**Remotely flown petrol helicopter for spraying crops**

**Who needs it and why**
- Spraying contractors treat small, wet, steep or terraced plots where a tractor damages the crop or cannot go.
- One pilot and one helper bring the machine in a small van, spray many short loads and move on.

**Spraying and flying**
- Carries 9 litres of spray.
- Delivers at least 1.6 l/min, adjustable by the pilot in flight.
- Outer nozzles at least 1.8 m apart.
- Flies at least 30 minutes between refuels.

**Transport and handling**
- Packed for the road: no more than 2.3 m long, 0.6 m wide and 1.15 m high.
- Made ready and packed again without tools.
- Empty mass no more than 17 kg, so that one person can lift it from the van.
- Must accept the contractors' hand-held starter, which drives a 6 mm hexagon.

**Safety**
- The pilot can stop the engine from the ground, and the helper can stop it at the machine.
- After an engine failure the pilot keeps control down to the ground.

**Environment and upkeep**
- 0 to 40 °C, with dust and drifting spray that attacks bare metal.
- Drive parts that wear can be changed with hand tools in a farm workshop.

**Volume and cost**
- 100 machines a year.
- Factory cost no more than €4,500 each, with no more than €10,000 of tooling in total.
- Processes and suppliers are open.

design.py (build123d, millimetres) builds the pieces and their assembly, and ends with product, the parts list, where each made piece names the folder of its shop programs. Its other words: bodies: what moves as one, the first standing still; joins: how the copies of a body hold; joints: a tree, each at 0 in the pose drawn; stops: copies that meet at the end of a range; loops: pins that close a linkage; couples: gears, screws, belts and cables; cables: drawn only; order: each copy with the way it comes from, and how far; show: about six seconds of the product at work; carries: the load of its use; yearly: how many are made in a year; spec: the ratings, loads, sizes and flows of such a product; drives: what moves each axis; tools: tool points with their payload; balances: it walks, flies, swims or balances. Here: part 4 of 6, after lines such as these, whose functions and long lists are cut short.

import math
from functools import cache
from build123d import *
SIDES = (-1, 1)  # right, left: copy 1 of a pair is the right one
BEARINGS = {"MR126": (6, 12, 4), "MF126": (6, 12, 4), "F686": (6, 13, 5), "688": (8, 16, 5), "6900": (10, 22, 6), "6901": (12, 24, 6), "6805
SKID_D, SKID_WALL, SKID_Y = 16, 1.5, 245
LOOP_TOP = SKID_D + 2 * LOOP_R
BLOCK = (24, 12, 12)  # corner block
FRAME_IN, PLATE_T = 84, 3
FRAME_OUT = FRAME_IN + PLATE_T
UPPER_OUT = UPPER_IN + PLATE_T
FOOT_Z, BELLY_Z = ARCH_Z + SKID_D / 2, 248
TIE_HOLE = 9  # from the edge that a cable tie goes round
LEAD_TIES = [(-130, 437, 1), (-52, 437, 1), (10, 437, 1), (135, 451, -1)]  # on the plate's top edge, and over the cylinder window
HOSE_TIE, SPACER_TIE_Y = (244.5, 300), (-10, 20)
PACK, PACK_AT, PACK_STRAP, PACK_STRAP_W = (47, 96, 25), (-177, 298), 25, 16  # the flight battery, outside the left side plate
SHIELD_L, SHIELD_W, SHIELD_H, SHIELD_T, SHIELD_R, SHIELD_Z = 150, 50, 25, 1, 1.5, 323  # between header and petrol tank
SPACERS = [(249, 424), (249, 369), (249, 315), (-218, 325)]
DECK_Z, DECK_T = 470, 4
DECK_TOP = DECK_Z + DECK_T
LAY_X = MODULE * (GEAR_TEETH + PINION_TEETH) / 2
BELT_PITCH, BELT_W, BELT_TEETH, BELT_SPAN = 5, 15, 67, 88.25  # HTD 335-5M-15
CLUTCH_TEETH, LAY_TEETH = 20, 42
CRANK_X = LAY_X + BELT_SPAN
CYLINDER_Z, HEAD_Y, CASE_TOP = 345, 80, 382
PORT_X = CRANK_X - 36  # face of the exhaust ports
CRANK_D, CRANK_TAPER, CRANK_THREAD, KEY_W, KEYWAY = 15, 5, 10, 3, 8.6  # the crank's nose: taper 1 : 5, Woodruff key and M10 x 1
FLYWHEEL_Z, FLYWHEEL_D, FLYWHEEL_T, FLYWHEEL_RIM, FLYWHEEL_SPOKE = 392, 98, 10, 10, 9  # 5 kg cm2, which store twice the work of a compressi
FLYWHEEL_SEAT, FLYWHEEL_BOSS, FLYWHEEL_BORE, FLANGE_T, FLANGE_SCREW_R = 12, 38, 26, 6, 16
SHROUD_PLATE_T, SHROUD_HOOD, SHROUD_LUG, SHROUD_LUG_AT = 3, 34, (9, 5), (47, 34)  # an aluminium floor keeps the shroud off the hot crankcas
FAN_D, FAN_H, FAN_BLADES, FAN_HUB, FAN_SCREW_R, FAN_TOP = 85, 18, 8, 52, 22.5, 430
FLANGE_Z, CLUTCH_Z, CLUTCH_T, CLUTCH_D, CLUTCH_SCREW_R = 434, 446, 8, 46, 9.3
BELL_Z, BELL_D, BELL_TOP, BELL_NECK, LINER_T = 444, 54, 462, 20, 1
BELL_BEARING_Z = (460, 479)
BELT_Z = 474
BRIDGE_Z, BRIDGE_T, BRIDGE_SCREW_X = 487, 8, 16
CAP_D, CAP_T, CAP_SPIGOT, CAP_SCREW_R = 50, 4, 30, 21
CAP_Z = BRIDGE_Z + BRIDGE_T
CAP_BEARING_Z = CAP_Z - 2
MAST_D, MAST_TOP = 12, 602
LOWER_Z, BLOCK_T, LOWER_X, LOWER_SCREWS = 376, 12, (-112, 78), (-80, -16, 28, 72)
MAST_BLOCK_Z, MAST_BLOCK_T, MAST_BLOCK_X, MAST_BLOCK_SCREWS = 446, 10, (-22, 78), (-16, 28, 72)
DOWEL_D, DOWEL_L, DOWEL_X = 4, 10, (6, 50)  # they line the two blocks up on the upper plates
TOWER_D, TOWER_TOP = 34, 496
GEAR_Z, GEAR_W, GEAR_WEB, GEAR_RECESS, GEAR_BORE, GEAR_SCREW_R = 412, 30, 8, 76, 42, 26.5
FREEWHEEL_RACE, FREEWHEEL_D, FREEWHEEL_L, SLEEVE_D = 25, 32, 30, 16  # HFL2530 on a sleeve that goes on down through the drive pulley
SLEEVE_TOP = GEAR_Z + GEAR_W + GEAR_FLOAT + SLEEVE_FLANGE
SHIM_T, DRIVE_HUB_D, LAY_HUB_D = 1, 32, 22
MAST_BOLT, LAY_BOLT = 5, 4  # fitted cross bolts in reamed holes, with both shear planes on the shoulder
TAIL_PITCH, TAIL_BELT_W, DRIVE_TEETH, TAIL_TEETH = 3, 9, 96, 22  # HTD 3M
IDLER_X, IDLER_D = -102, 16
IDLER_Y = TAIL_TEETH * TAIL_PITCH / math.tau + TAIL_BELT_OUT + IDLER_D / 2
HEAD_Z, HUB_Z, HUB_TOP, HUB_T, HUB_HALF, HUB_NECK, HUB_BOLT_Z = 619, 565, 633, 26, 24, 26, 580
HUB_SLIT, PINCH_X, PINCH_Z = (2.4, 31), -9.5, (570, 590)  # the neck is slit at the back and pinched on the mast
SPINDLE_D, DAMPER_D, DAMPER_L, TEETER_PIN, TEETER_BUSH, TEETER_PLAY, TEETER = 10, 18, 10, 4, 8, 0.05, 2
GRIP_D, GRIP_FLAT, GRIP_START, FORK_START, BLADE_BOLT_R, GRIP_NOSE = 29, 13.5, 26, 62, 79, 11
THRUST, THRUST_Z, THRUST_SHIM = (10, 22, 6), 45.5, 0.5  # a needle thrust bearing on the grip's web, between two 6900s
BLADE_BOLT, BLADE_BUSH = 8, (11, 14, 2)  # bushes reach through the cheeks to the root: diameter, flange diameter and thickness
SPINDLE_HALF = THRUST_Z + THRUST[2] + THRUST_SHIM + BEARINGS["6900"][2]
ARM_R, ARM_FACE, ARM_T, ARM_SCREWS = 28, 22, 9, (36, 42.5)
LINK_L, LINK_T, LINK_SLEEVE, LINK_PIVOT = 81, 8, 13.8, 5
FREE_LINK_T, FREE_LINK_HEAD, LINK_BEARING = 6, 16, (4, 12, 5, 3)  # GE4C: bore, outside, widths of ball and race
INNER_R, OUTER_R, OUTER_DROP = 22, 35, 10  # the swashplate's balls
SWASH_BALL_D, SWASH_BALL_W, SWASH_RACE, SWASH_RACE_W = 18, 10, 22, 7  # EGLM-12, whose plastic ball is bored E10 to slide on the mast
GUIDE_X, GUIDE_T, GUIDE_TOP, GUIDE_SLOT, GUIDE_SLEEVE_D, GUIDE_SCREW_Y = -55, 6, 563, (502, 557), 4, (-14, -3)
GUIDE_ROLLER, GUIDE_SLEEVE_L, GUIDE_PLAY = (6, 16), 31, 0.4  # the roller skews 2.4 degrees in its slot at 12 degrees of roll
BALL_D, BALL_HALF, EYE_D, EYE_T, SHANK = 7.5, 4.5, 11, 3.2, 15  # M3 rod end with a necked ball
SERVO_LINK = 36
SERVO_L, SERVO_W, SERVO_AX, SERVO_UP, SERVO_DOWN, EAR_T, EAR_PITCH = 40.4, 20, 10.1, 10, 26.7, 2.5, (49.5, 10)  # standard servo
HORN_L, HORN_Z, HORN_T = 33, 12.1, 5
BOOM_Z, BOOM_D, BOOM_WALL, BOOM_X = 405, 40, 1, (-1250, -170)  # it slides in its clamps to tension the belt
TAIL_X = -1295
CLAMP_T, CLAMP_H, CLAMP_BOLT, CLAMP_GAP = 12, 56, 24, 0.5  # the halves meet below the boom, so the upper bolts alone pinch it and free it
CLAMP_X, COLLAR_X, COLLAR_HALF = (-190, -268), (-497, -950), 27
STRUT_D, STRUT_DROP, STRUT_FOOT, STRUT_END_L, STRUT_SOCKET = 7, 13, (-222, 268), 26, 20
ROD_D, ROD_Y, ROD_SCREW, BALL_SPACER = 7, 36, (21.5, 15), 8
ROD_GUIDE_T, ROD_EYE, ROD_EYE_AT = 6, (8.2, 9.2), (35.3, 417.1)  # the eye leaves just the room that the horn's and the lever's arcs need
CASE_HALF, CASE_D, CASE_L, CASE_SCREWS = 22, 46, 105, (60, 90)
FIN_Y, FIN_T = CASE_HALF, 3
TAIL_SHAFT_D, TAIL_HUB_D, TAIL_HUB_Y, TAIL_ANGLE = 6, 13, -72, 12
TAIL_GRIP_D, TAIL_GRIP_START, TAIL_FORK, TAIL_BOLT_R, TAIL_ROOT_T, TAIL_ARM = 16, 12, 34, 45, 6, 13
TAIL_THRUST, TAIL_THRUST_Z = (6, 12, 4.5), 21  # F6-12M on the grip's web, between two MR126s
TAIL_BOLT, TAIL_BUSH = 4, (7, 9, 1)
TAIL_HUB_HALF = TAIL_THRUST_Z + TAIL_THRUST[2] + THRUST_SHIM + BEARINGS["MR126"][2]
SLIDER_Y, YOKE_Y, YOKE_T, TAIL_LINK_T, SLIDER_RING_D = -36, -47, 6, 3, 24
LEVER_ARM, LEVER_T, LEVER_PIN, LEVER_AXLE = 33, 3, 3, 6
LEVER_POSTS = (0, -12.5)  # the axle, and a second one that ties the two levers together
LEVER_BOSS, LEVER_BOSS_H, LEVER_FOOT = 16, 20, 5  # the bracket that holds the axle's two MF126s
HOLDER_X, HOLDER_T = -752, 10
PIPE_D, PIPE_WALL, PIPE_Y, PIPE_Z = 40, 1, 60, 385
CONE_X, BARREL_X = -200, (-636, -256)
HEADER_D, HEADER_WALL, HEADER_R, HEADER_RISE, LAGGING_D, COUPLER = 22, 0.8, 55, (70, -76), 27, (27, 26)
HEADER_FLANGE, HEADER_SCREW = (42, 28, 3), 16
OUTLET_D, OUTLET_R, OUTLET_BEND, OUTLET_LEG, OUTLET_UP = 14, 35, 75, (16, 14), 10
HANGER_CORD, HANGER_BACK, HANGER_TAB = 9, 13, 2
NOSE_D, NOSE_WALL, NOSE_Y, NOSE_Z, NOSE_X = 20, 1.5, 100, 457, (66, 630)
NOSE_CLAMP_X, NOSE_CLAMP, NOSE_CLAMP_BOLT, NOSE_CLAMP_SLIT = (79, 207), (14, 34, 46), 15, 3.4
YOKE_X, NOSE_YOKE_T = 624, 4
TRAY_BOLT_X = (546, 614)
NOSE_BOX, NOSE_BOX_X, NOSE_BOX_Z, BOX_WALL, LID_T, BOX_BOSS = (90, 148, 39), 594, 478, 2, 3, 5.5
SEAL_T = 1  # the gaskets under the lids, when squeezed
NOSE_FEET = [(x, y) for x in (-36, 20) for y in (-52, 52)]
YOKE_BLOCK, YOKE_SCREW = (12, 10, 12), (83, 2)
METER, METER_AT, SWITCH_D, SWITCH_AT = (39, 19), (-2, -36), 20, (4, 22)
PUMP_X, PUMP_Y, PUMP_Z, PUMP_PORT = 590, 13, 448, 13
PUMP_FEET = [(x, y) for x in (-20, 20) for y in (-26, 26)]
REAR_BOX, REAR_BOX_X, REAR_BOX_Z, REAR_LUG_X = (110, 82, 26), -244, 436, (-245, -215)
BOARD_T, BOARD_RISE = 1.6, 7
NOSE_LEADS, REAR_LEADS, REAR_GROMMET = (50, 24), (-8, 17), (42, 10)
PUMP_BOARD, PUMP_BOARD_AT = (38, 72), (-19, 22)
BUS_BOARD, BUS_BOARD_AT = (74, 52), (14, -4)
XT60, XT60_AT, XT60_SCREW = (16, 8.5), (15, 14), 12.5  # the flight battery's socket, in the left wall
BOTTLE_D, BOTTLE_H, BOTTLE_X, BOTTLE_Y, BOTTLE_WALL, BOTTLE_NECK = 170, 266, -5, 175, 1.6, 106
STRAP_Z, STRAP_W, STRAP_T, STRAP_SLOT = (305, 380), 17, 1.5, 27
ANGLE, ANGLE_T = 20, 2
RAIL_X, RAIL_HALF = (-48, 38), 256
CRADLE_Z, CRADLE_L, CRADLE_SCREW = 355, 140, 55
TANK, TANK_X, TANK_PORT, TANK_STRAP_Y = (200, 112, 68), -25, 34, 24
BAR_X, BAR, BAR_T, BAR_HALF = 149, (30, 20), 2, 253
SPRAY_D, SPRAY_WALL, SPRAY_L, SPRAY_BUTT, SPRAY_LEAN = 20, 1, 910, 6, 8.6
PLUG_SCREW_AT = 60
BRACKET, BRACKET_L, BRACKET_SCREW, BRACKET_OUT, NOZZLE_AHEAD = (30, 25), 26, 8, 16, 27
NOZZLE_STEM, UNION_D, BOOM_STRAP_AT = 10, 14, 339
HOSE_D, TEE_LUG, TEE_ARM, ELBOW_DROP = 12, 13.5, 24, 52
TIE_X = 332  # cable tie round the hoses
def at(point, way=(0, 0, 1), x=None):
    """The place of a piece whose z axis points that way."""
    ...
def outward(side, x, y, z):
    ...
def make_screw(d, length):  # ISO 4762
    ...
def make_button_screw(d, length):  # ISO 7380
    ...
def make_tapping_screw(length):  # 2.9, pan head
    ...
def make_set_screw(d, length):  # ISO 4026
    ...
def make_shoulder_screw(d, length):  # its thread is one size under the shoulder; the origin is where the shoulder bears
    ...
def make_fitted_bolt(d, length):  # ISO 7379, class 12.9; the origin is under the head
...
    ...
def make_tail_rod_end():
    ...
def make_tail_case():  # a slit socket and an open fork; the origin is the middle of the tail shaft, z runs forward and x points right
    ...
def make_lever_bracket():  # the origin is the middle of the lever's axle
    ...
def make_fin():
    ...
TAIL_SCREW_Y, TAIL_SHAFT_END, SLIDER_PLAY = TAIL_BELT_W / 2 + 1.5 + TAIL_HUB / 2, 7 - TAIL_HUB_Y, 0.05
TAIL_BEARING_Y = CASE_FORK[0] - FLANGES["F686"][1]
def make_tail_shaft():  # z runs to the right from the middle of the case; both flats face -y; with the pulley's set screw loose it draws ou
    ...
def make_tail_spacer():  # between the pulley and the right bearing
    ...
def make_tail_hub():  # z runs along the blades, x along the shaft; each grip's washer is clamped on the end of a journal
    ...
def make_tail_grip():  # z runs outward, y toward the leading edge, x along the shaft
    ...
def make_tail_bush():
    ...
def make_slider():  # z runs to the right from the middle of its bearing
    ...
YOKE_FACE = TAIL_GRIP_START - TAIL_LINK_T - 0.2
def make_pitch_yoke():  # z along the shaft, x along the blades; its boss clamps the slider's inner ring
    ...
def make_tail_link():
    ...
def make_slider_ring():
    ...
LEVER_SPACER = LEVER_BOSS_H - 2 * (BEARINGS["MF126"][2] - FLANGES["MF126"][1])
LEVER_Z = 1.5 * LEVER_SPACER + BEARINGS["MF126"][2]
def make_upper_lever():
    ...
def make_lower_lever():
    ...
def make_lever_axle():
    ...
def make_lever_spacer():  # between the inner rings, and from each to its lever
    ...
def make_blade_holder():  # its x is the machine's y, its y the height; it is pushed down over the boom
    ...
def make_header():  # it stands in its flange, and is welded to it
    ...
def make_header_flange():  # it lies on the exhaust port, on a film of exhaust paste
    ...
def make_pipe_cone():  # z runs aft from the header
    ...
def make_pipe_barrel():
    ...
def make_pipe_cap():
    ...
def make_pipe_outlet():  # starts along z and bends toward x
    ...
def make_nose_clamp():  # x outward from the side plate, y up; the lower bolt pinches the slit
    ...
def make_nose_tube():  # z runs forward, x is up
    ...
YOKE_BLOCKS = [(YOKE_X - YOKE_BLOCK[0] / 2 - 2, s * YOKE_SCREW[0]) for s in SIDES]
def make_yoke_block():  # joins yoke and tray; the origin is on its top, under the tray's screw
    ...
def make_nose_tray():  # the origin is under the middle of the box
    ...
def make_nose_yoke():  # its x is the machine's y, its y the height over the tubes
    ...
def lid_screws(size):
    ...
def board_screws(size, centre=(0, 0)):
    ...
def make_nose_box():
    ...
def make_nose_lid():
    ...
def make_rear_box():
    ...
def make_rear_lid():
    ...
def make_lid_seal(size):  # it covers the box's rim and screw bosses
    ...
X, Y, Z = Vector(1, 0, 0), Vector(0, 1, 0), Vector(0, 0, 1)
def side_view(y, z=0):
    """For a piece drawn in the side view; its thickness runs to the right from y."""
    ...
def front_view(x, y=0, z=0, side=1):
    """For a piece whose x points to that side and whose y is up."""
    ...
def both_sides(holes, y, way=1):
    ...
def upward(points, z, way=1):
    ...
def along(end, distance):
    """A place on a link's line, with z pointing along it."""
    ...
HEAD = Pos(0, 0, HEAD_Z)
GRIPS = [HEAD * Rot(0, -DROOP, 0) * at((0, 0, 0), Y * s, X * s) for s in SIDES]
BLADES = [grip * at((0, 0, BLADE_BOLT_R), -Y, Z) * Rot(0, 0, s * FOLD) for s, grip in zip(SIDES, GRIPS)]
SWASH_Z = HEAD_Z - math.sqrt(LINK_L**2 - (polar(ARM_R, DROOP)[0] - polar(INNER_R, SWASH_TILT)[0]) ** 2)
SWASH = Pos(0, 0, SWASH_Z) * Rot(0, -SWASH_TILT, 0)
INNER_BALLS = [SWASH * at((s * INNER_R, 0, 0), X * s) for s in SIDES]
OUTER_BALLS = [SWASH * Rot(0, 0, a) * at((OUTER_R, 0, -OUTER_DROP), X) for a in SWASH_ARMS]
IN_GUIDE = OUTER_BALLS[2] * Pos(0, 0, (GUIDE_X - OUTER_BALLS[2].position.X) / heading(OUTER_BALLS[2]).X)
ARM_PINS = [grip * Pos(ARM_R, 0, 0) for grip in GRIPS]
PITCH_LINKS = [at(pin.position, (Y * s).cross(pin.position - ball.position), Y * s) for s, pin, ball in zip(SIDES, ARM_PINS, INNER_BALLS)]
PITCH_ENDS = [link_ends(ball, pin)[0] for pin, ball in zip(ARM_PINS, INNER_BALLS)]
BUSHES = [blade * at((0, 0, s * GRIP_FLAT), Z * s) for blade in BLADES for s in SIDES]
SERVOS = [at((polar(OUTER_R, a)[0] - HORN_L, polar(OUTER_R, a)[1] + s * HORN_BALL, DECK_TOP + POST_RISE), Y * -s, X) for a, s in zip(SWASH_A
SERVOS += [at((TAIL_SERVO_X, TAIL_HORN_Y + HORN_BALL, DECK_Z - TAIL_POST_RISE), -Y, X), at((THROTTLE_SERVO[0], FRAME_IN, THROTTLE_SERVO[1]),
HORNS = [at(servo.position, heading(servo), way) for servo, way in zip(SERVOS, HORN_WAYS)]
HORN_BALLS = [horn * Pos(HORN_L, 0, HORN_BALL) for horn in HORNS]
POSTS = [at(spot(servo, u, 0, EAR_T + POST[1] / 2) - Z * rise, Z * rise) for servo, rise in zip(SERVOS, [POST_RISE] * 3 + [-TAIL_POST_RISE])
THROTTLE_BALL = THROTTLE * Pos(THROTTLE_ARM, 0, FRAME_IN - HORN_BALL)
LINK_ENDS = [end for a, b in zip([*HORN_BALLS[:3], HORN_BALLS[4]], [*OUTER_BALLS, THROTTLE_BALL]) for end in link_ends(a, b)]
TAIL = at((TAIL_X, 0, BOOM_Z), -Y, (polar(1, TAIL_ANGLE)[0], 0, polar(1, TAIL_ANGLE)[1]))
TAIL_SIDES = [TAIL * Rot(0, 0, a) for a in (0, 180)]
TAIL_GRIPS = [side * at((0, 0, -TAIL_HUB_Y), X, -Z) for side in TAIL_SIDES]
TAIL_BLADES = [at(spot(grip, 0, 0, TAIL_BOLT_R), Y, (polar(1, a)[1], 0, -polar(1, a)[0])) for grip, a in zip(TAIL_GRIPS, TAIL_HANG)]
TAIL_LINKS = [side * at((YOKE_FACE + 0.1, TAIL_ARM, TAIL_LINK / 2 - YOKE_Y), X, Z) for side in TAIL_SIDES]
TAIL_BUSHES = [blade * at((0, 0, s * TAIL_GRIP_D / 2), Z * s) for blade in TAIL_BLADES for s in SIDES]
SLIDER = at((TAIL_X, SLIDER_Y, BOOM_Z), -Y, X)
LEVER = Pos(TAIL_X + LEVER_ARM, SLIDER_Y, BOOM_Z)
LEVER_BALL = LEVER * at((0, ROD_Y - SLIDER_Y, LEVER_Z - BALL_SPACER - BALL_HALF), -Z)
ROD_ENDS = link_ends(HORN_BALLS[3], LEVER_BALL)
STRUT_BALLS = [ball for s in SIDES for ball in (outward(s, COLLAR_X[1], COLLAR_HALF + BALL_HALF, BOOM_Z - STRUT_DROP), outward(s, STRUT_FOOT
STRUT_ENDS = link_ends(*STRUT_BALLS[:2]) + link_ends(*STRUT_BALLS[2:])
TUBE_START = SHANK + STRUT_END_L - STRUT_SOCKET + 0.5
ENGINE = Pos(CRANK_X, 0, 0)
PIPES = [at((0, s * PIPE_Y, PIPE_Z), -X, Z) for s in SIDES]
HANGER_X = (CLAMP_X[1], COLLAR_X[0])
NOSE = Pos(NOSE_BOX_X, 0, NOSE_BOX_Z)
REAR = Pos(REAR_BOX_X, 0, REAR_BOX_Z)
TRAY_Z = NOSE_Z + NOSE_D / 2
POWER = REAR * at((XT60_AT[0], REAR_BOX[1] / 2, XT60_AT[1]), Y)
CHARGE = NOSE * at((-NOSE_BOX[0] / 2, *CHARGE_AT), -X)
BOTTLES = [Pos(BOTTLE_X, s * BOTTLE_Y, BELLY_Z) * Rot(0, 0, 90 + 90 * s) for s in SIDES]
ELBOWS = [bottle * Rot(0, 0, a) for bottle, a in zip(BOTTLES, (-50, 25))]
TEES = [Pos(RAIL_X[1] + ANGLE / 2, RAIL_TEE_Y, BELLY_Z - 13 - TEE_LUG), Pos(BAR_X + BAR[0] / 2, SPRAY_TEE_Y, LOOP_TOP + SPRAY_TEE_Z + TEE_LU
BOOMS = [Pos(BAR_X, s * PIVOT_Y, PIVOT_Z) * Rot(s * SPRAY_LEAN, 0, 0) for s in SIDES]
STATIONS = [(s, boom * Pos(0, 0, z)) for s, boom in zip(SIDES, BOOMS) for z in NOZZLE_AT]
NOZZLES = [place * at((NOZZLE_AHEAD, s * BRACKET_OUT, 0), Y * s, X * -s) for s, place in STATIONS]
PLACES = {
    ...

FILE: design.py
    "Shroud screw": upward([(CRANK_X + x, y) for x, y in SHROUD_LUGS], CASE_TOP + SHROUD_PLATE_T + SHROUD_LUG[1]),
    "Flywheel": [ENGINE * Pos(0, 0, FLYWHEEL_Z)],
    "Crank nut": [ENGINE * Pos(0, 0, FLYWHEEL_Z + FLYWHEEL_SEAT)],
    "Start shaft": [ENGINE * Pos(0, 0, FLANGE_Z)],
    "Flange screw": upward([(CRANK_X + x, y) for x, y in FLANGE_SCREWS], FLANGE_Z + FLANGE_T),
    "Fan": [ENGINE * Pos(0, 0, FAN_TOP)],
    "Fan screw": upward([(CRANK_X + x, y) for x, y in FAN_SCREWS], FAN_TOP),
    "Clutch": [ENGINE * Pos(0, 0, CLUTCH_Z)],
    "Clutch screw": upward([(CRANK_X + s * CLUTCH_SCREW_R, 0) for s in SIDES], CLUTCH_Z + CLUTCH_T),
    "Clutch bell": [ENGINE * Pos(0, 0, BELL_Z)],
    "Clutch liner": [ENGINE * Pos(0, 0, CLUTCH_Z - 1)],
    "Clutch pulley": [ENGINE * Pos(0, 0, BELT_Z) * Rot(0, 0, 180 / CLUTCH_TEETH)],
    "Clutch bearing": [ENGINE * Pos(0, 0, z) for z in (*BELL_BEARING_Z, CAP_BEARING_Z)],
    "Bell spacer": [ENGINE * Pos(0, 0, BELL_BEARING_Z[0] + 5)],
    "Cap spacer": [ENGINE * Pos(0, 0, BELL_BEARING_Z[1] + 5)],
    "Bridge": [ENGINE * Pos(0, 0, BRIDGE_Z)],
    "Bridge screw": both_sides(BRIDGE_HOLES, FRAME_OUT),
    "Bearing cap": [ENGINE * Pos(0, 0, CAP_Z)],
    "Cap washer": upward([(CRANK_X + x, y) for x, y in CAP_SCREWS], CAP_Z + CAP_T),
    "Cap screw": upward([(CRANK_X + x, y) for x, y in CAP_SCREWS], CAP_Z + CAP_T + 0.5),
    "Clutch nut": [ENGINE * Pos(0, 0, CAP_BEARING_Z + 5)],
    "Main belt": [Pos(LAY_X, 0, BELT_Z)],
    # gearbox
    "Lower block": [Pos(0, 0, LOWER_Z)],
    "Mast block": [Pos(0, 0, MAST_BLOCK_Z)],
    "Mast": [Pos(0, 0, LOWER_Z)],
    "Mast bearing": [Pos(0, 0, LOWER_Z), Pos(0, 0, TOWER_TOP - 6)],
    "Mast washer": [at((0, 0, LOWER_Z), -Z)],
    "Mast screw": [at((0, 0, LOWER_Z - 1.6), -Z)],
    "Mast collar": [Pos(0, 0, TOWER_TOP)],
    "Collar screw": [at((0, FLAT - MAST_D / 2 - 4, COLLAR_SCREW_Z), -Y)],
    "Drive pulley": [Pos(0, 0, BOOM_Z)],
    "Drive bolt": [outward(-1, 0, DRIVE_HUB_D / 2, DRIVE_SCREW_Z)],
    "Drive nut": [outward(1, 0, DRIVE_HUB_D / 2, DRIVE_SCREW_Z)],
    "Gear shim": [Pos(0, 0, GEAR_Z - SHIM_T)],
    "Gear hub": [Pos(0, 0, GEAR_Z)],
    "Freewheel": [Pos(0, 0, GEAR_Z + GEAR_W - FREEWHEEL_L)],
    "Freewheel race": [Pos(0, 0, SLEEVE_FOOT)],
    "Mast spacer": [Pos(0, 0, SLEEVE_TOP)],
    "Main gear": [Pos(0, 0, GEAR_Z)],
    "Gear screw": upward(GEAR_SCREWS, GEAR_Z + GEAR_RIM + GEAR_WEB),
    "Layshaft": [Pos(LAY_X, 0, LOWER_Z)],
    "Lay bearing": [Pos(LAY_X, 0, LOWER_Z), Pos(LAY_X, 0, LAY_BEARING_Z)],
    "Lay washer": [at((LAY_X, 0, LOWER_Z), -Z)],
    "Lay screw": [at((LAY_X, 0, LOWER_Z - 1.2), -Z)],
    "Lay pulley": [Pos(LAY_X, 0, BELT_Z)],
    "Lay bolt": [outward(-1, LAY_X, LAY_HUB_D / 2, LAY_SCREW_Z)],
    "Lay nut": [outward(1, LAY_X, LAY_HUB_D / 2, LAY_SCREW_Z)],
    "Idler sleeve": [Pos(IDLER_X, s * IDLER_Y, LOWER_Z + BLOCK_T) for s in SIDES],
    "Idler roller": [Pos(IDLER_X, s * IDLER_Y, BOOM_Z - 5.5) for s in SIDES],
    "Idler screw": [Pos(IDLER_X, s * IDLER_Y, LOWER_Z + BLOCK_T + 23) for s in SIDES],
    "Tail belt": [Pos(0, 0, BOOM_Z)],
    # head
    "Rotor hub": [HEAD],
    "Hub bolt": [outward(1, 0, HUB_NECK / 2, HUB_BOLT_Z)],
    "Hub nut": [outward(-1, 0, HUB_NECK / 2, HUB_BOLT_Z)],
    "Pinch screw": [outward(1, PINCH_X, HUB_NECK / 2, z) for z in PINCH_Z],
    "Spindle": [HEAD * at((0, 0, 0), Y)],
    "Damper": [outward(s, 0, GRIP_START - SHIM_T - DAMPER_L, HEAD_Z) for s in SIDES],
    "Damper shim": [outward(s, 0, GRIP_START - SHIM_T, HEAD_Z) for s in SIDES],
    "Teeter bush": [at((s * HUB_T / 2, 0, HEAD_Z), X * s) for s in SIDES],
    "Teeter pin": [at((-14, 0, HEAD_Z), X)],
    "Grip": GRIPS,
    "Grip bearing": [grip * Pos(0, 0, z) for grip in GRIPS for z in (GRIP_START, SPINDLE_HALF - BEARINGS["6900"][2])],
    "Thrust shim": [grip * Pos(0, 0, THRUST_Z + THRUST[2]) for grip in GRIPS],
    "Grip thrust": [grip * Pos(0, 0, THRUST_Z) for grip in GRIPS],
    "Spindle washer": [grip * Pos(0, 0, SPINDLE_HALF) for grip in GRIPS],
    "Spindle screw": [grip * Pos(0, 0, SPINDLE_HALF + 1.6) for grip in GRIPS],
    "Pitch arm": GRIPS,
    "Arm screw": [grip * at((GRIP_FLAT + 4.5, 0, z), X) for grip in GRIPS for z in ARM_SCREWS],
    "Pitch link": PITCH_LINKS[:1],
    "Free link": PITCH_LINKS[1:],
    "Link pivot": [ARM_PINS[0] * at((0, 0, ARM_FACE), -Z)],
    "Link bearing": ARM_PINS[1:],
    "Link spacer": ARM_PINS[1:],
    "Link bolt": [ARM_PINS[1] * at((0, 0, -LINK_BEARING[2] / 2), -Z)],
    "Pitch link stud": [along(end, SHANK + 7) for end in PITCH_ENDS],
    "Main blade": BLADES,
    "Blade bush": BUSHES,
    "Blade bolt": [bush * Pos(0, 0, BLADE_BUSH[2]) for bush in BUSHES[1::2]],
    "Blade nut": [bush * Pos(0, 0, BLADE_BUSH[2]) for bush in BUSHES[::2]],
    "Blade holder": [front_view(HOLDER_X - HOLDER_T)],
    # swashplate, servos and links
    "Swash ball": [Pos(0, 0, SWASH_Z)],
    "Swash race": [SWASH],
    "Swash inner ring": [SWASH],
    "Swash bearing": [SWASH * Pos(0, 0, -OUTER_DROP - 3.5)],
    "Swash outer ring": [SWASH * Pos(0, 0, -OUTER_DROP)],
    "Guide sleeve": [OUTER_BALLS[2] * Pos(0, 0, BALL_HALF)],
    "Guide bolt": [OUTER_BALLS[2] * Pos(0, 0, BALL_HALF + GUIDE_SLEEVE_L)],
    "Guide roller": [IN_GUIDE * Pos(0, 0, -GUIDE_ROLLER[1] / 2)],
    "Swash guide": [front_view(GUIDE_X, 0, DECK_TOP)],
    "Guide screw": upward([(GUIDE_X, y) for y in GUIDE_SCREW_Y], DECK_Z, -1),
    "Servo": SERVOS,
    "Servo output": HORNS,
    "Servo horn": HORNS,
    "Horn screw": [horn * Pos(0, 0, HORN_Z + HORN_T) for horn in HORNS],
    "Servo post": POSTS[:6],
    "Tail servo post": POSTS[6:],
    "Post screw": [post * at((0, 0, -DECK_T), -Z) for post in POSTS],
    "Ear screw": [servo * at((u, v, 0), -Z) for servo in SERVOS[:4] for u, v in EAR_HOLES],
    "Throttle servo bolt": [SERVOS[4] * Pos(u, v, EAR_T) for u, v in EAR_HOLES],
    "Throttle servo nut": [SERVOS[4] * at((u, v, -PLATE_T), -Z) for u, v in EAR_HOLES],
    "Rod end": LINK_ENDS + PITCH_ENDS + ROD_ENDS + STRUT_ENDS,
    "Link ball": [ball for pair in zip([*HORN_BALLS[:3], HORN_BALLS[4]], [*OUTER_BALLS, THROTTLE_BALL]) for ball in pair] + INNER_BALLS + [HORN_BALLS[3], LEVER_BALL] + STRUT_BALLS,
    "Link stud": [along(end, SERVO_LINK / 2 + 10) for end in LINK_ENDS[::2]],
    "Link screw": [ball * Pos(0, 0, BALL_HALF) for ball in (*HORN_BALLS, *OUTER_BALLS[:2], *INNER_BALLS, THROTTLE_BALL, *STRUT_BALLS[::2])],
    # tail
    "Tail boom": [at((BOOM_X[0], 0, BOOM_Z), X, -Y)],
    "Boom clamp": [front_view(x, 0, BOOM_Z, s) for s in SIDES for x in CLAMP_X],
    "Boom collar": [front_view(x, 0, BOOM_Z, s) for s in SIDES for x in COLLAR_X],
    "Clamp bolt": [outward(-1, x, UPPER_OUT, BOOM_Z + s * CLAMP_BOLT) for x in (*CLAMP_X, *COLLAR_X) for s in SIDES if s < 0 or x not in HANGER_X],
    "Clamp nut": [outward(1, x, UPPER_OUT, BOOM_Z + s * CLAMP_BOLT) for x in (*CLAMP_X, *COLLAR_X) for s in SIDES if s < 0 or x not in HANGER_X],
    "Hanger bolt": [outward(-1, x, UPPER_OUT + HANGER_TAB, BOOM_Z + CLAMP_BOLT) for x in HANGER_X],
    "Hanger nut": [outward(1, x, UPPER_OUT + HANGER_TAB, BOOM_Z + CLAMP_BOLT) for x in HANGER_X],
    "Strut": [along(end, TUBE_START) for end in STRUT_ENDS[::2]],
    "Strut end": [along(end, SHANK) for end in STRUT_ENDS],
    "Strut bolt": [ball * Pos(0, 0, BALL_HALF) for ball in STRUT_BALLS[1::2]],
    "Strut nut": both_sides([STRUT_FOOT], FRAME_IN, -1),
    "Tail rod": [along(ROD_ENDS[0], TUBE_START)],
    "Tail rod end": [along(end, SHANK) for end in ROD_ENDS],
    "Rod guide": [front_view(x + CLAMP_T / 2, 0, BOOM_Z) for x in COLLAR_X],
    "Rod guide screw": [at((x + CLAMP_T / 2 + ROD_GUIDE_T, ROD_SCREW[0], BOOM_Z + ROD_SCREW[1]), X) for x in COLLAR_X],
    "Tail case": [at((TAIL_X, 0, BOOM_Z), X, -Y)],
    "Lever bracket": [LEVER],
    "Lever bearing": [LEVER * at((0, 0, s * (LEVER_Z - LEVER_SPACER)), Z * -s) for s in SIDES],
    "Lever spacer": [LEVER * Pos(0, 0, z) for z in (-LEVER_Z, -LEVER_SPACER / 2, LEVER_Z - LEVER_SPACER)],
    "Case bolt": [outward(-1, TAIL_X + x, CASE_HALF + LEVER_FOOT, BOOM_Z) for x in CASE_SCREWS],
    "Fin": [side_view(FIN_Y + FIN_T)],
    "Case nut": [outward(1, TAIL_X + x, FIN_Y + FIN_T, BOOM_Z) for x in CASE_SCREWS],
    "Tail shaft": [TAIL],
    "Tail bearing": [outward(s, TAIL_X, TAIL_BEARING_Y, BOOM_Z) for s in SIDES],
    "Tail pulley": [TAIL],
    "Tail spacer": [TAIL * Pos(0, 0, TAIL_BELT_W / 2 + 1.5)],
    "Tail set screw": [TAIL * at((0, FLAT - TAIL_SHAFT_D / 2 - 4, z), -Y) for z in (-TAIL_SCREW_Y, -TAIL_HUB_Y)],
    "Tail hub": [TAIL * at((0, 0, -TAIL_HUB_Y), X, Z)],
    "Tail grip": TAIL_GRIPS,
    "Tail grip bearing": [grip * Pos(0, 0, z) for grip in TAIL_GRIPS for z in (TAIL_GRIP_START, TAIL_HUB_HALF - BEARINGS["MR126"][2])],
    "Tail thrust": [grip * Pos(0, 0, TAIL_THRUST_Z) for grip in TAIL_GRIPS],
    "Tail thrust shim": [grip * Pos(0, 0, TAIL_THRUST_Z + TAIL_THRUST[2]) for grip in TAIL_GRIPS],
    "Tail grip washer": [grip * Pos(0, 0, TAIL_HUB_HALF) for grip in TAIL_GRIPS],
    "Tail grip screw": [grip * Pos(0, 0, TAIL_HUB_HALF + 0.8) for grip in TAIL_GRIPS],
    "Tail blade": TAIL_BLADES,
    "Tail bush": TAIL_BUSHES,
    "Tail blade bolt": [bush * Pos(0, 0, TAIL_BUSH[2]) for bush in TAIL_BUSHES[::2]],
    "Tail blade nut": [bush * Pos(0, 0, TAIL_BUSH[2]) for bush in TAIL_BUSHES[1::2]],
    "Tail link": TAIL_LINKS,
    "Tail link pivot": [place for side in TAIL_SIDES for place in (side * at((YOKE_FACE, TAIL_ARM, -YOKE_Y), X), side * at((TAIL_GRIP_START, TAIL_ARM, -TAIL_HUB_Y), -X))],
    "Slider": [SLIDER],
    "Pitch yoke": [TAIL * Pos(0, 0, -YOKE_Y)],
    "Slider bearing": [SLIDER * Pos(0, 0, -2.5)],
    "Slider ring": [SLIDER],
    "Ring pin": [SLIDER * at((0, s * 8.2, 0), Y * s) for s in SIDES],
    "Lever axle": [LEVER * Pos(x, 0, 0) for x in LEVER_POSTS],
    "Upper lever": [LEVER * Pos(0, 0, LEVER_Z)],
    "Lower lever": [LEVER * Pos(0, 0, -LEVER_Z - LEVER_T)],
    "Lever screw": [LEVER * at((x, 0, s * (LEVER_Z + LEVER_T)), Z * s) for x in LEVER_POSTS for s in SIDES],
    "Ball spacer": [LEVER_BALL * Pos(0, 0, -BALL_HALF - BALL_SPACER)],
    "Lever bolt": [LEVER_BALL * Pos(0, 0, BALL_HALF)],
    "Lever nut": [LEVER * Pos(0, ROD_Y - SLIDER_Y, LEVER_Z + LEVER_T)],
    # exhausts
    "Header": [Pos(PORT_X, s * PIPE_Y, CYLINDER_Z) for s in SIDES],
    "Header flange": [at((PORT_X, s * PIPE_Y, CYLINDER_Z), -X) for s in SIDES],
    "Header screw": [at((PORT_X - HEADER_FLANGE[2], s * PIPE_Y + v * HEADER_SCREW, CYLINDER_Z), -X) for s in SIDES for v in SIDES],
    "Heat shield": [at((BOTTLE_X, s * FRAME_IN, SHIELD_Z), Y * -s, X * s) for s in SIDES],
    "Header lagging": [Pos(PORT_X, s * PIPE_Y, CYLINDER_Z) for s in SIDES],
    "Pipe coupler": [pipe * Pos(0, 0, -CONE_X - COUPLER[1] / 2) for pipe in PIPES],
    "Coupler clamp": [pipe * Pos(0, 0, z - CONE_X) for pipe in PIPES for z in (-11, 3)],
    "Pipe cone": [pipe * Pos(0, 0, -CONE_X) for pipe in PIPES],
    "Pipe barrel": [pipe * Pos(0, 0, -BARREL_X[1]) for pipe in PIPES],
    "Pipe cap": [pipe * Pos(0, 0, -BARREL_X[0]) for pipe in PIPES],
    "Pipe outlet": [pipe * Pos(OUTLET_UP, 0, 4 - BARREL_X[0]) * Rot(0, 0, s * 135) for s, pipe in zip(SIDES, PIPES)],
    "Right pipe hanger": [Pos(x - HANGER_BACK, -PIPE_Y, PIPE_Z) for x in HANGER_X],
    "Left pipe hanger": [Pos(x - HANGER_BACK, PIPE_Y, PIPE_Z) for x in HANGER_X],
    # nose and electrics
    "Nose clamp": [front_view(x, s * FRAME_OUT, NOSE_Z, s) for s in SIDES for x in NOSE_CLAMP_X],
    "Nose clamp bolt": both_sides(NOSE_HOLES, FRAME_OUT + NOSE_CLAMP[1] - 8),
    "Nose clamp nut": both_sides(NOSE_HOLES, FRAME_IN, -1),
    "Nose tube": [at((NOSE_X[0], s * NOSE_Y, NOSE_Z), X, Z) for s in SIDES],
    "Nose tray": [Pos(NOSE_BOX_X, 0, TRAY_Z)],
    "Tray bolt": upward([(x, s * NOSE_Y) for x in TRAY_BOLT_X for s in SIDES], TRAY_Z + PLATE_T),
    "Tray nut": upward([(x, s * NOSE_Y) for x in TRAY_BOLT_X for s in SIDES], TRAY_Z - NOSE_D, -1),
    "Nose yoke": [front_view(YOKE_X, 0, NOSE_Z)],
    "Yoke block": [Pos(x, y, TRAY_Z) for x, y in YOKE_BLOCKS],
    "Yoke block screw": upward(YOKE_BLOCKS, TRAY_Z + PLATE_T),
    "Yoke screw": [at((YOKE_X + NOSE_YOKE_T, y, NOSE_Z + YOKE_SCREW[1]), X) for x, y in YOKE_BLOCKS],
    "Pump": [Pos(PUMP_X, PUMP_Y, PUMP_Z)],
    "Pump bolt": upward([(PUMP_X + x, PUMP_Y + y) for x, y in PUMP_FEET], TRAY_Z + PLATE_T),
    "Pump nut": upward([(PUMP_X + x, PUMP_Y + y) for x, y in PUMP_FEET], TRAY_Z - 3, -1),
    "Nose box": [NOSE],
    "Box screw": upward([(NOSE_BOX_X + x, y) for x, y in NOSE_FEET], TRAY_Z, -1) + both_sides(LUG_HOLES, UPPER_OUT),
    "Nose seal": [NOSE * Pos(0, 0, NOSE_BOX[2])],
    "Nose lid": [NOSE * Pos(0, 0, NOSE_BOX[2] + SEAL_T)],
    "Rear box": [REAR],
    "Rear seal": [REAR * Pos(0, 0, REAR_BOX[2])],
    "Rear lid": [REAR * Pos(0, 0, REAR_BOX[2] + SEAL_T)],
    "Lid screw": [box * Pos(x, y, size[2] + SEAL_T + LID_T - 1.4) for box, size in ((NOSE, NOSE_BOX), (REAR, REAR_BOX)) for x, y in lid_screws(size)],
    "Nose grommet": [NOSE * at((-NOSE_BOX[0] / 2, *NOSE_LEADS), -X)],
    "Rear grommet": [REAR * at((REAR_BOX[0] / 2, *REAR_LEADS), -X)],
    "Voltmeter": [NOSE * Pos(*METER_AT, NOSE_BOX[2] + SEAL_T + LID_T - 0.8)],
    "Pump switch": [NOSE * at((SWITCH_AT[0], -NOSE_BOX[1] / 2, SWITCH_AT[1]), -Y)],
    "Ignition switch": [REAR * at((-REAR_BOX[0] / 2, 16, 14), -X)],
    "Pump battery": [NOSE * Pos(22, 6, BOX_WALL)],
    "Charge socket": [CHARGE],
    "Charge nut": [CHARGE * at((0, 0, -BOX_WALL), -Z)],
    "Charge cap": [CHARGE],
    "Flight battery": [outward(1, PACK_AT[0], FRAME_OUT, PACK_AT[1])],
    "Pack strap": [Pos(PACK_AT[0], FRAME_OUT, PACK_AT[1] + s * PACK_STRAP) for s in SIDES],
    "Power socket": [POWER],
    "Power plug": [POWER],
    "Socket bolt": [POWER * Pos(s * XT60_SCREW, 0, 2) for s in SIDES],
    "Socket nut": [POWER * at((s * XT60_SCREW, 0, -BOX_WALL), -Z) for s in SIDES],
    "Lead tie": [at((x, -FRAME_IN, z - s * TIE_HOLE), X * -s, -Y) for x, z, s in LEAD_TIES],
    "Spacer tie": [at((SPACERS[1][0], y, SPACERS[1][1]), Y, -X) for y in SPACER_TIE_Y],
    "Receiver": [REAR * Pos(-38, -14, BOX_WALL)],
    "Stop receiver": [REAR * Pos(-17, 30.5, BOX_WALL)],
    "Stabiliser": [Pos(-124, -8, DECK_TOP)],
    "Pump board": [NOSE * Pos(*PUMP_BOARD_AT, BOX_WALL + BOARD_RISE)],
    "Bus board": [REAR * Pos(*BUS_BOARD_AT, BOX_WALL + BOARD_RISE)],
    "Board screw": [box * Pos(x, y, BOX_WALL + BOARD_RISE + BOARD_T) for box, board in ((NOSE, (PUMP_BOARD, PUMP_BOARD_AT)), (REAR, (BUS_BOARD, BUS_BOARD_AT))) for x, y in board_screws(*board)],
    # tanks and spray system
    "Bottle rail": [at((x + s * ANGLE / 2, 0, BELLY_Z), Y * -s, X * -s) for s, x in zip(SIDES, RAIL_X)],
    "Rail bolt": upward([(x, s * (FRAME_IN - BLOCK[1] / 2)) for s in SIDES for x in RAIL_X], BELLY_Z - ANGLE_T, -1),
    "Bottle cradle": [at((BOTTLE_X, s * FRAME_OUT, CRADLE_Z), X * -s, Y * s) for s in SIDES],
    "Cradle bolt": both_sides(CRADLE_HOLES, FRAME_OUT + ANGLE_T),
    "Cradle nut": both_sides(CRADLE_HOLES, FRAME_IN - SHIELD_T, -1),
    "Bottle": BOTTLES,
    "Bottle cap": [bottle * Pos(0, 0, BOTTLE_H) for bottle in BOTTLES],
    "Bottle strap": [bottle * Pos(0, 0, z - BELLY_Z) for bottle in BOTTLES for z in STRAP_Z],
    "Bottle elbow": ELBOWS,
    "Elbow collar": [elbow * at((0, TEE_ARM, -ELBOW_DROP), Y) for elbow in ELBOWS],
    "Fuel tank": [Pos(TANK_X, 0, BELLY_Z)],
    "Tank strap": [side_view(s * TANK_STRAP_Y, BELLY_Z) for s in SIDES],
    "Hose tee": TEES,
    "Tee collar": [tee * at(Vector(10, 0, 0) + way * TEE_ARM, way) for tee in TEES for way in (-Y, Y, X)],
    "Tee bolt": [tee * at((4, 0, TEE_LUG), X) for tee in TEES],
    "Tee nut": [tee * at((-ANGLE_T, 0, TEE_LUG), -X) for tee in TEES],
    "Tube tie": [front_view(TIE_X, NOSE_Y, NOSE_Z)],
    "Hose tie": [at((HOSE_TIE[0], FRAME_IN, HOSE_TIE[1]), Z, -X)],
    "Spray bar": [Pos(BAR_X, 0, LOOP_TOP)],
    "Bar bolt": upward([(BAR_X, s * SKID_Y) for s in SIDES], LOOP_TOP + BAR_T),
    "Bar nut": upward([(BAR_X, s * SKID_Y) for s in SIDES], LOOP_TOP - SKID_D, -1),
    "Spray boom": BOOMS,
    "Boom plug": BOOMS,
    "Plug screw": [boom * at((SPRAY_D / 2, 0, PLUG_SCREW_AT), X) for boom in BOOMS],
    "Pivot washer": [boom * at((s * SPRAY_D / 2, 0, 0), X * s) for boom in BOOMS for s in SIDES],
    "Pivot bolt": [boom * at((BAR[0] / 2, 0, 0), X) for boom in BOOMS],
    "Pivot nut": [boom * at((-BAR[0] / 2, 0, 0), -X) for boom in BOOMS],
    "Boom strap": [boom * Pos(0, 0, BOOM_STRAP_AT) for boom in BOOMS],

    "Nozzle bracket": [place * at((SPRAY_D / 2, s * BRACKET_OUT, 0), Z * -s, X) for s, place in STATIONS],
    "Bracket bolt": [place * at((SPRAY_D / 2 + ANGLE_T, 0, v * BRACKET_SCREW), X) for s, place in STATIONS for v in SIDES],
    "Bracket nut": [place * at((-SPRAY_D / 2, 0, v * BRACKET_SCREW), -X) for s, place in STATIONS for v in SIDES],
    "Nozzle body": NOZZLES,
    "Nozzle cap": NOZZLES,
    "Nozzle tip": NOZZLES,
    "Nozzle tee": NOZZLES[::2],
    "Nozzle elbow": NOZZLES[1::2],
}


def placed(name, piece):
    return [place * piece for place in PLACES[name]]


if __name__ == "__main__":
    assembly = Compound(children=[
        *placed("Skid", make_skid()),  # Skid
        *placed("Arch", make_arch()),  # Arch
        *placed("Corner block", make_corner_block()),  # Corner block
        *placed("Arch saddle", make_arch_saddle()),  # Arch saddle
        *placed("Saddle cap", make_saddle_cap()),  # Saddle cap
        *placed("Block screw", make_button_screw(3, 10)),  # Block screw
        *placed("Arch bolt", make_screw(4, 25)),  # Arch bolt
        *placed("Side plate", make_side_plate()),  # Side plate
        *placed("Frame spacer", make_frame_spacer()),  # Frame spacer
        *placed("Frame screw", make_button_screw(4, 12)),  # Frame screw
        *placed("Upper plate", make_upper_plate()),  # Upper plate
        *placed("Stand-off", make_stand_off()),  # Stand-off
        *placed("Stand-off screw", make_button_screw(4, 12)),  # Stand-off screw
        *placed("Upper plate screw", make_button_screw(4, 12)),  # Upper plate screw
        *placed("Block dowel", make_ring(0, DOWEL_D, DOWEL_L)),  # Block dowel
        *placed("Deck block", make_deck_block()),  # Deck block
        *placed("Deck block screw", make_button_screw(3, 8)),  # Deck block screw
        *placed("Deck", make_deck()),  # Deck
        *placed("Deck screw", make_button_screw(3, 10)),  # Deck screw
        *placed("Engine plate", make_engine_plate()),  # Engine plate
        *placed("Engine", make_engine()),  # Engine
        *placed("Crankshaft", make_crankshaft()),  # Crankshaft
        *placed("Throttle lever", make_throttle_lever()),  # Throttle lever
        *placed("Engine bolt", make_screw(5, 20)),  # Engine bolt
        *placed("Plug cap", make_plug_cap()),  # Plug cap
        *placed("Ignition coil", make_coil()),  # Ignition coil
        *placed("Coil bolt", make_button_screw(4, 12)),  # Coil bolt
        *placed("Coil nut", make_lock_nut(4)),  # Coil nut
        *placed("Ignition unit", make_case(60, 38, 22)),  # Ignition unit
        *placed("Fan shroud", make_shroud()),  # Fan shroud
        *placed("Shroud plate", make_shroud_plate()),  # Shroud plate
        *placed("Shroud plate screw", make_button_screw(4, 10)),  # Shroud plate screw
        *placed("Shroud screw", make_button_screw(3, 8)),  # Shroud screw
        *placed("Flywheel", make_flywheel()),  # Flywheel
        *placed("Crank nut", make_lock_nut(CRANK_THREAD)),  # Crank nut
        *placed("Start shaft", make_start_shaft()),  # Start shaft
        *placed("Flange screw", make_screw(3, 12)),  # Flange screw
        *placed("Fan", make_fan()),  # Fan
        *placed("Fan screw", make_screw(3, 35)),  # Fan screw
        *placed("Clutch", make_clutch()),  # Clutch
        *placed("Clutch screw", make_button_screw(4, 14)),  # Clutch screw
        *placed("Clutch bell", make_clutch_bell()),  # Clutch bell
        *placed("Clutch liner", make_ring(CLUTCH_D, CLUTCH_D + 2 * LINER_T - 0.1, CLUTCH_T + 2)),  # Clutch liner
        *placed("Clutch pulley", make_pulley(CLUTCH_TEETH, BELT_PITCH, BELT_W, BELL_NECK)),  # Clutch pulley
        *placed("Clutch bearing", make_bearing_inner("688")),  # Clutch bearing inner
        *placed("Clutch bearing", make_bearing_outer("688")),  # Clutch bearing outer
        *placed("Bell spacer", make_bell_spacer()),  # Bell spacer
        *placed("Cap spacer", make_cap_spacer()),  # Cap spacer
        *placed("Bridge", make_bridge()),  # Bridge
        *placed("Bridge screw", make_button_screw(4, 12)),  # Bridge screw
        *placed("Bearing cap", make_bearing_cap()),  # Bearing cap
        *placed("Cap washer", make_ring(3.2, 7, 0.5)),  # Cap washer
        *placed("Cap screw", make_button_screw(3, 12)),  # Cap screw
        *placed("Clutch nut", make_clutch_nut()),  # Clutch nut
        *placed("Main belt", make_main_belt()),  # Main belt
        *placed("Lower block", make_lower_block()),  # Lower block
        *placed("Mast block", make_mast_block()),  # Mast block
        *placed("Mast", make_mast()),  # Mast
        *placed("Mast bearing", make_bearing_inner("6901")),  # Mast bearing inner
        *placed("Mast bearing", make_bearing_outer("6901")),  # Mast bearing outer
        *placed("Mast washer", make_ring(6.4, 15.5, 1.6)),  # Mast washer
        *placed("Mast screw", make_button_screw(6, 10)),  # Mast screw
        *placed("Mast collar", make_mast_collar()),  # Mast collar
        *placed("Collar screw", make_set_screw(4, 4)),  # Collar screw
        *placed("Drive pulley", make_pulley(DRIVE_TEETH, TAIL_PITCH, TAIL_BELT_W, SLEEVE_D, DRIVE_HUB, DRIVE_HUB_D, (MAST_BOLT, MAST_BOLT))),  # Drive pulley
        *placed("Drive bolt", make_fitted_bolt(MAST_BOLT, 30)),  # Drive bolt
        *placed("Drive nut", make_lock_nut(4)),  # Drive nut
        *placed("Gear shim", make_ring(FREEWHEEL_RACE + 0.1, 35, SHIM_T)),  # Gear shim
        *placed("Gear hub", make_gear_hub()),  # Gear hub
        *placed("Freewheel", make_freewheel()),  # Freewheel
        *placed("Freewheel race", make_freewheel_race()),  # Freewheel race
        *placed("Mast spacer", make_mast_spacer()),  # Mast spacer
        *placed("Main gear", make_main_gear()),  # Main gear
        *placed("Gear screw", make_button_screw(4, 12)),  # Gear screw
        *placed("Layshaft", make_layshaft()),  # Layshaft
        *placed("Lay bearing", make_bearing_inner("6900")),  # Lay bearing inner
        *placed("Lay bearing", make_bearing_outer("6900")),  # Lay bearing outer
        *placed("Lay washer", make_ring(5.3, 13.5, 1.2)),  # Lay washer
        *placed("Lay screw", make_button_screw(5, 10)),  # Lay screw
        *placed("Lay pulley", make_pulley(LAY_TEETH, BELT_PITCH, BELT_W, 10, LAY_HUB, LAY_HUB_D, (LAY_BOLT, LAY_BOLT), (13, 1))),  # Lay pulley
        *placed("Lay bolt", make_fitted_bolt(LAY_BOLT, 20)),  # Lay bolt
        *placed("Lay nut", make_lock_nut(3)),  # Lay nut
        *placed("Idler sleeve", make_idler_sleeve()),  # Idler sleeve
        *placed("Idler roller", make_idler_roller()),  # Idler roller
        *placed("Idler screw", make_button_screw(5, 35)),  # Idler screw
        *placed("Tail belt", make_tail_belt()),  # Tail belt
        *placed("Rotor hub", make_rotor_hub()),  # Rotor hub
        *placed("Hub bolt", make_fitted_bolt(MAST_BOLT, 25)),  # Hub bolt
        *placed("Hub nut", make_lock_nut(4)),  # Hub nut
        *placed("Pinch screw", make_screw(3, 25)),  # Pinch screw
        *placed("Spindle", make_spindle()),  # Spindle
        *placed("Damper", make_ring(SPINDLE_D - 0.1, DAMPER_D + 0.2, DAMPER_L)),  # Damper
        *placed("Damper shim", make_ring(SPINDLE_D + 0.1, 16, SHIM_T)),  # Damper shim
        *placed("Teeter bush", make_teeter_bush()),  # Teeter bush
        *placed("Teeter pin", make_ring(0, TEETER_PIN, 28)),  # Teeter pin
        *placed("Grip", make_grip()),  # Grip
        *placed("Grip bearing", make_bearing_inner("6900")),  # Grip bearing inner
        *placed("Grip bearing", make_bearing_outer("6900")),  # Grip bearing outer
        *placed("Thrust shim", make_ring(SPINDLE_D + 0.1, 16, THRUST_SHIM)),  # Thrust shim
        *placed("Grip thrust", make_thrust_washer(THRUST)),  # Grip thrust washer
        *placed("Grip thrust", make_thrust_race(THRUST)),  # Grip thrust race
        *placed("Spindle washer", make_ring(6.4, 15.5, 1.6)),  # Spindle washer
        *placed("Spindle screw", make_button_screw(6, 12)),  # Spindle screw
        *placed("Pitch arm", make_pitch_arm()),  # Pitch arm
        *placed("Arm screw", make_screw(3, 8)),  # Arm screw
        *placed("Pitch link", make_pitch_link()),  # Pitch link
        *placed("Link pivot", make_shoulder_screw(LINK_PIVOT, LINK_SLEEVE + 0.2)),  # Link pivot
        *placed("Free link", make_free_link()),  # Free link
        *placed("Link bearing", make_spherical_ball(LINK_BEARING[0], 8, LINK_BEARING[2])),  # Link bearing ball
        *placed("Link bearing", make_spherical_race(8, LINK_BEARING[1], LINK_BEARING[3])),  # Link bearing race
        *placed("Link spacer", make_link_spacer()),  # Link spacer
        *placed("Link bolt", make_screw(4, 35)),  # Link bolt
        *placed("Pitch link stud", make_stud(14)),  # Pitch link stud
        *placed("Main blade", make_main_blade()),  # Main blade
        *placed("Blade bush", make_blade_bush()),  # Blade bush
        *placed("Blade bolt", make_fitted_bolt(BLADE_BOLT, 30)),  # Blade bolt
        *placed("Blade nut", make_lock_nut(6)),  # Blade nut
        *placed("Blade holder", make_blade_holder()),  # Blade holder
        *placed("Swash ball", make_spherical_ball(MAST_D + 0.06, SWASH_BALL_D, SWASH_BALL_W)),  # Swash ball
        *placed("Swash race", make_spherical_race(SWASH_BALL_D, SWASH_RACE, SWASH_RACE_W)),  # Swash race
        *placed("Swash inner ring", make_swash_inner()),  # Swash inner ring
        *placed("Swash bearing", make_bearing_inner("6805")),  # Swash bearing inner
        *placed("Swash bearing", make_bearing_outer("6805")),  # Swash bearing outer
        *placed("Swash outer ring", make_swash_outer()),  # Swash outer ring
        *placed("Guide sleeve", make_guide_sleeve()),  # Guide sleeve
        *placed("Guide bolt", make_screw(3, 45)),  # Guide bolt
        *placed("Guide roller", make_guide_roller()),  # Guide roller
        *placed("Swash guide", make_swash_guide()),  # Swash guide
        *placed("Guide screw", make_button_screw(3, 12)),  # Guide screw
        *placed("Servo", make_servo()),  # Servo
        *placed("Servo output", make_servo_output()),  # Servo output
        *placed("Servo horn", make_servo_horn()),  # Servo horn
        *placed("Horn screw", make_button_screw(3, 6)),  # Horn screw
        *placed("Servo post", make_servo_post()),  # Servo post
        *placed("Tail servo post", make_tail_servo_post()),  # Tail servo post
        *placed("Post screw", make_button_screw(3, 10)),  # Post screw
        *placed("Ear screw", make_button_screw(3, 8)),  # Ear screw
        *placed("Throttle servo bolt", make_button_screw(3, 10)),  # Throttle servo bolt
        *placed("Throttle servo nut", make_lock_nut(3)),  # Throttle servo nut
        *placed("Rod end", make_rod_end()),  # Rod end
        *placed("Link ball", make_link_ball()),  # Link ball
        *placed("Link stud", make_stud(20)),  # Link stud
        *placed("Link screw", make_button_screw(3, 14)),  # Link screw
        *placed("Tail boom", make_tail_boom()),  # Tail boom
        *placed("Boom clamp", make_boom_clamp()),  # Boom clamp
        *placed("Boom collar", make_boom_collar()),  # Boom collar
        *placed("Clamp bolt", make_screw(3, 60)),  # Clamp bolt
        *placed("Clamp nut", make_lock_nut(3)),  # Clamp nut
        *placed("Hanger bolt", make_screw(3, 65)),  # Hanger bolt
        *placed("Hanger nut", make_lock_nut(3)),  # Hanger nut
        *placed("Strut", make_strut()),  # Strut
        *placed("Strut end", make_strut_end()),  # Strut end
        *placed("Strut bolt", make_button_screw(3, 20)),  # Strut bolt
        *placed("Strut nut", make_lock_nut(3)),  # Strut nut
        *placed("Tail rod", make_tail_rod()),  # Tail rod
        *placed("Tail rod end", make_tail_rod_end()),  # Tail rod end
        *placed("Rod guide", make_rod_guide()),  # Rod guide
        *placed("Rod guide screw", make_button_screw(3, 14)),  # Rod guide screw
        *placed("Tail case", make_tail_case()),  # Tail case
        *placed("Lever bracket", make_lever_bracket()),  # Lever bracket
        *placed("Lever bearing", make_bearing_inner("MF126")),  # Lever bearing inner
        *placed("Lever bearing", make_bearing_outer("MF126")),  # Lever bearing outer
        *placed("Lever spacer", make_lever_spacer()),  # Lever spacer
        *placed("Case bolt", make_screw(3, 60)),  # Case bolt
        *placed("Fin", make_fin()),  # Fin
        *placed("Case nut", make_lock_nut(3)),  # Case nut
        *placed("Tail shaft", make_tail_shaft()),  # Tail shaft
        *placed("Tail bearing", make_bearing_inner("F686")),  # Tail bearing inner
        *placed("Tail bearing", make_bearing_outer("F686")),  # Tail bearing outer
        *placed("Tail pulley", make_pulley(TAIL_TEETH, TAIL_PITCH, TAIL_BELT_W, TAIL_SHAFT_D, TAIL_HUB, 14, (4, 0), (8.2, TAIL_BEARING_Y - TAIL_SCREW_Y - TAIL_HUB / 2))),  # Tail pulley
        *placed("Tail spacer", make_tail_spacer()),  # Tail spacer
        *placed("Tail set screw", make_set_screw(4, 4)),  # Tail set screw
        *placed("Tail hub", make_tail_hub()),  # Tail hub
        *placed("Tail grip", make_tail_grip()),  # Tail grip
        *placed("Tail grip bearing", make_bearing_inner("MR126")),  # Tail grip bearing inner
        *placed("Tail grip bearing", make_bearing_outer("MR126")),  # Tail grip bearing outer
        *placed("Tail thrust", make_thrust_washer(TAIL_THRUST)),  # Tail thrust washer
        *placed("Tail thrust", make_thrust_race(TAIL_THRUST)),  # Tail thrust race
        *placed("Tail thrust shim", make_ring(6.1, 9, THRUST_SHIM)),  # Tail thrust shim
        *placed("Tail grip washer", make_ring(4.3, 9, 0.8)),  # Tail grip washer
        *placed("Tail grip screw", make_button_screw(4, 8)),  # Tail grip screw
        *placed("Tail blade", make_tail_blade()),  # Tail blade
        *placed("Tail bush", make_tail_bush()),  # Tail bush
        *placed("Tail blade bolt", make_fitted_bolt(TAIL_BOLT, 16)),  # Tail blade bolt
        *placed("Tail blade nut", make_lock_nut(3)),  # Tail blade nut
        *placed("Tail link", make_tail_link()),  # Tail link
        *placed("Tail link pivot", make_shoulder_screw(4, TAIL_LINK_T + 0.2)),  # Tail link pivot
        *placed("Slider", make_slider()),  # Slider
        *placed("Pitch yoke", make_pitch_yoke()),  # Pitch yoke
        *placed("Slider bearing", make_bearing_inner("688")),  # Slider bearing inner
        *placed("Slider bearing", make_bearing_outer("688")),  # Slider bearing outer
        *placed("Slider ring", make_slider_ring()),  # Slider ring
        *placed("Ring pin", make_ring(0, LEVER_PIN, 20)),  # Ring pin
        *placed("Lever axle", make_lever_axle()),  # Lever axle
        *placed("Upper lever", make_upper_lever()),  # Upper lever
        *placed("Lower lever", make_lower_lever()),  # Lower lever
        *placed("Lever screw", make_button_screw(3, 8)),  # Lever screw
        *placed("Ball spacer", make_ring(3.2, 6, BALL_SPACER)),  # Ball spacer
        *placed("Lever bolt", make_button_screw(3, 25)),  # Lever bolt
        *placed("Lever nut", make_lock_nut(3)),  # Lever nut
        *placed("Header", make_header()),  # Header
        *placed("Header flange", make_header_flange()),  # Header flange
        *placed("Heat shield", make_heat_shield()),  # Heat shield
        *placed("Header screw", make_screw(4, 10)),  # Header screw
        *placed("Header lagging", make_header_lagging()),  # Header lagging
        *placed("Pipe coupler", make_ring(HEADER_D - 0.09, *COUPLER)),  # Pipe coupler
        *placed("Coupler clamp", make_coupler_clamp()),  # Coupler clamp
        *placed("Pipe cone", make_pipe_cone()),  # Pipe cone
        *placed("Pipe barrel", make_pipe_barrel()),  # Pipe barrel
        *placed("Pipe cap", make_pipe_cap()),  # Pipe cap
        *placed("Pipe outlet", make_pipe_outlet()),  # Pipe outlet
        *placed("Right pipe hanger", make_pipe_hanger(-1)),  # Right pipe hanger
        *placed("Left pipe hanger", make_pipe_hanger(1)),  # Left pipe hanger
        *placed("Nose clamp", make_nose_clamp()),  # Nose clamp
        *placed("Nose clamp bolt", make_screw(4, 35)),  # Nose clamp bolt
        *placed("Nose clamp nut", make_lock_nut(4)),  # Nose clamp nut
        *placed("Nose tube", make_nose_tube()),  # Nose tube
        *placed("Nose tray", make_nose_tray()),  # Nose tray
        *placed("Tray bolt", make_button_screw(3, 30)),  # Tray bolt
        *placed("Tray nut", make_lock_nut(3)),  # Tray nut
        *placed("Nose yoke", make_nose_yoke()),  # Nose yoke
        *placed("Yoke block", make_yoke_block()),  # Yoke block
        *placed("Yoke block screw", make_button_screw(3, 8)),  # Yoke block screw
        *placed("Yoke screw", make_button_screw(3, 10)),  # Yoke screw
        *placed("Pump", make_pump()),  # Pump
        *placed("Pump bolt", make_button_screw(3, 12)),  # Pump bolt
        *placed("Pump nut", make_lock_nut(3)),  # Pump nut
        *placed("Nose box", make_nose_box()),  # Nose box
        *placed("Box screw", make_tapping_screw(9.5)),  # Box screw
        *placed("Nose seal", make_lid_seal(NOSE_BOX)),  # Nose seal
        *placed("Nose lid", make_nose_lid()),  # Nose lid
        *placed("Rear box", make_rear_box()),  # Rear box
        *placed("Rear seal", make_lid_seal(REAR_BOX)),  # Rear seal
        *placed("Rear lid", make_rear_lid()),  # Rear lid
        *placed("Lid screw", make_tapping_screw(9.5)),  # Lid screw
        *placed("Nose grommet", make_rubber_grommet_grommet()),  # Nose grommet
        *placed("Rear grommet", make_rear_grommet()),  # Rear grommet
        *placed("Voltmeter", make_voltmeter()),  # Voltmeter
        *placed("Pump switch", make_round_switch()),  # Pump switch
        *placed("Ignition switch", make_round_switch()),  # Ignition switch
        *placed("Pump battery", make_case(34, 105, 24)),  # Pump battery
        *placed("Charge socket", make_charge_socket()),  # Charge socket
        *placed("Charge nut", make_charge_nut()),  # Charge nut
        *placed("Charge cap", make_charge_cap()),  # Charge cap
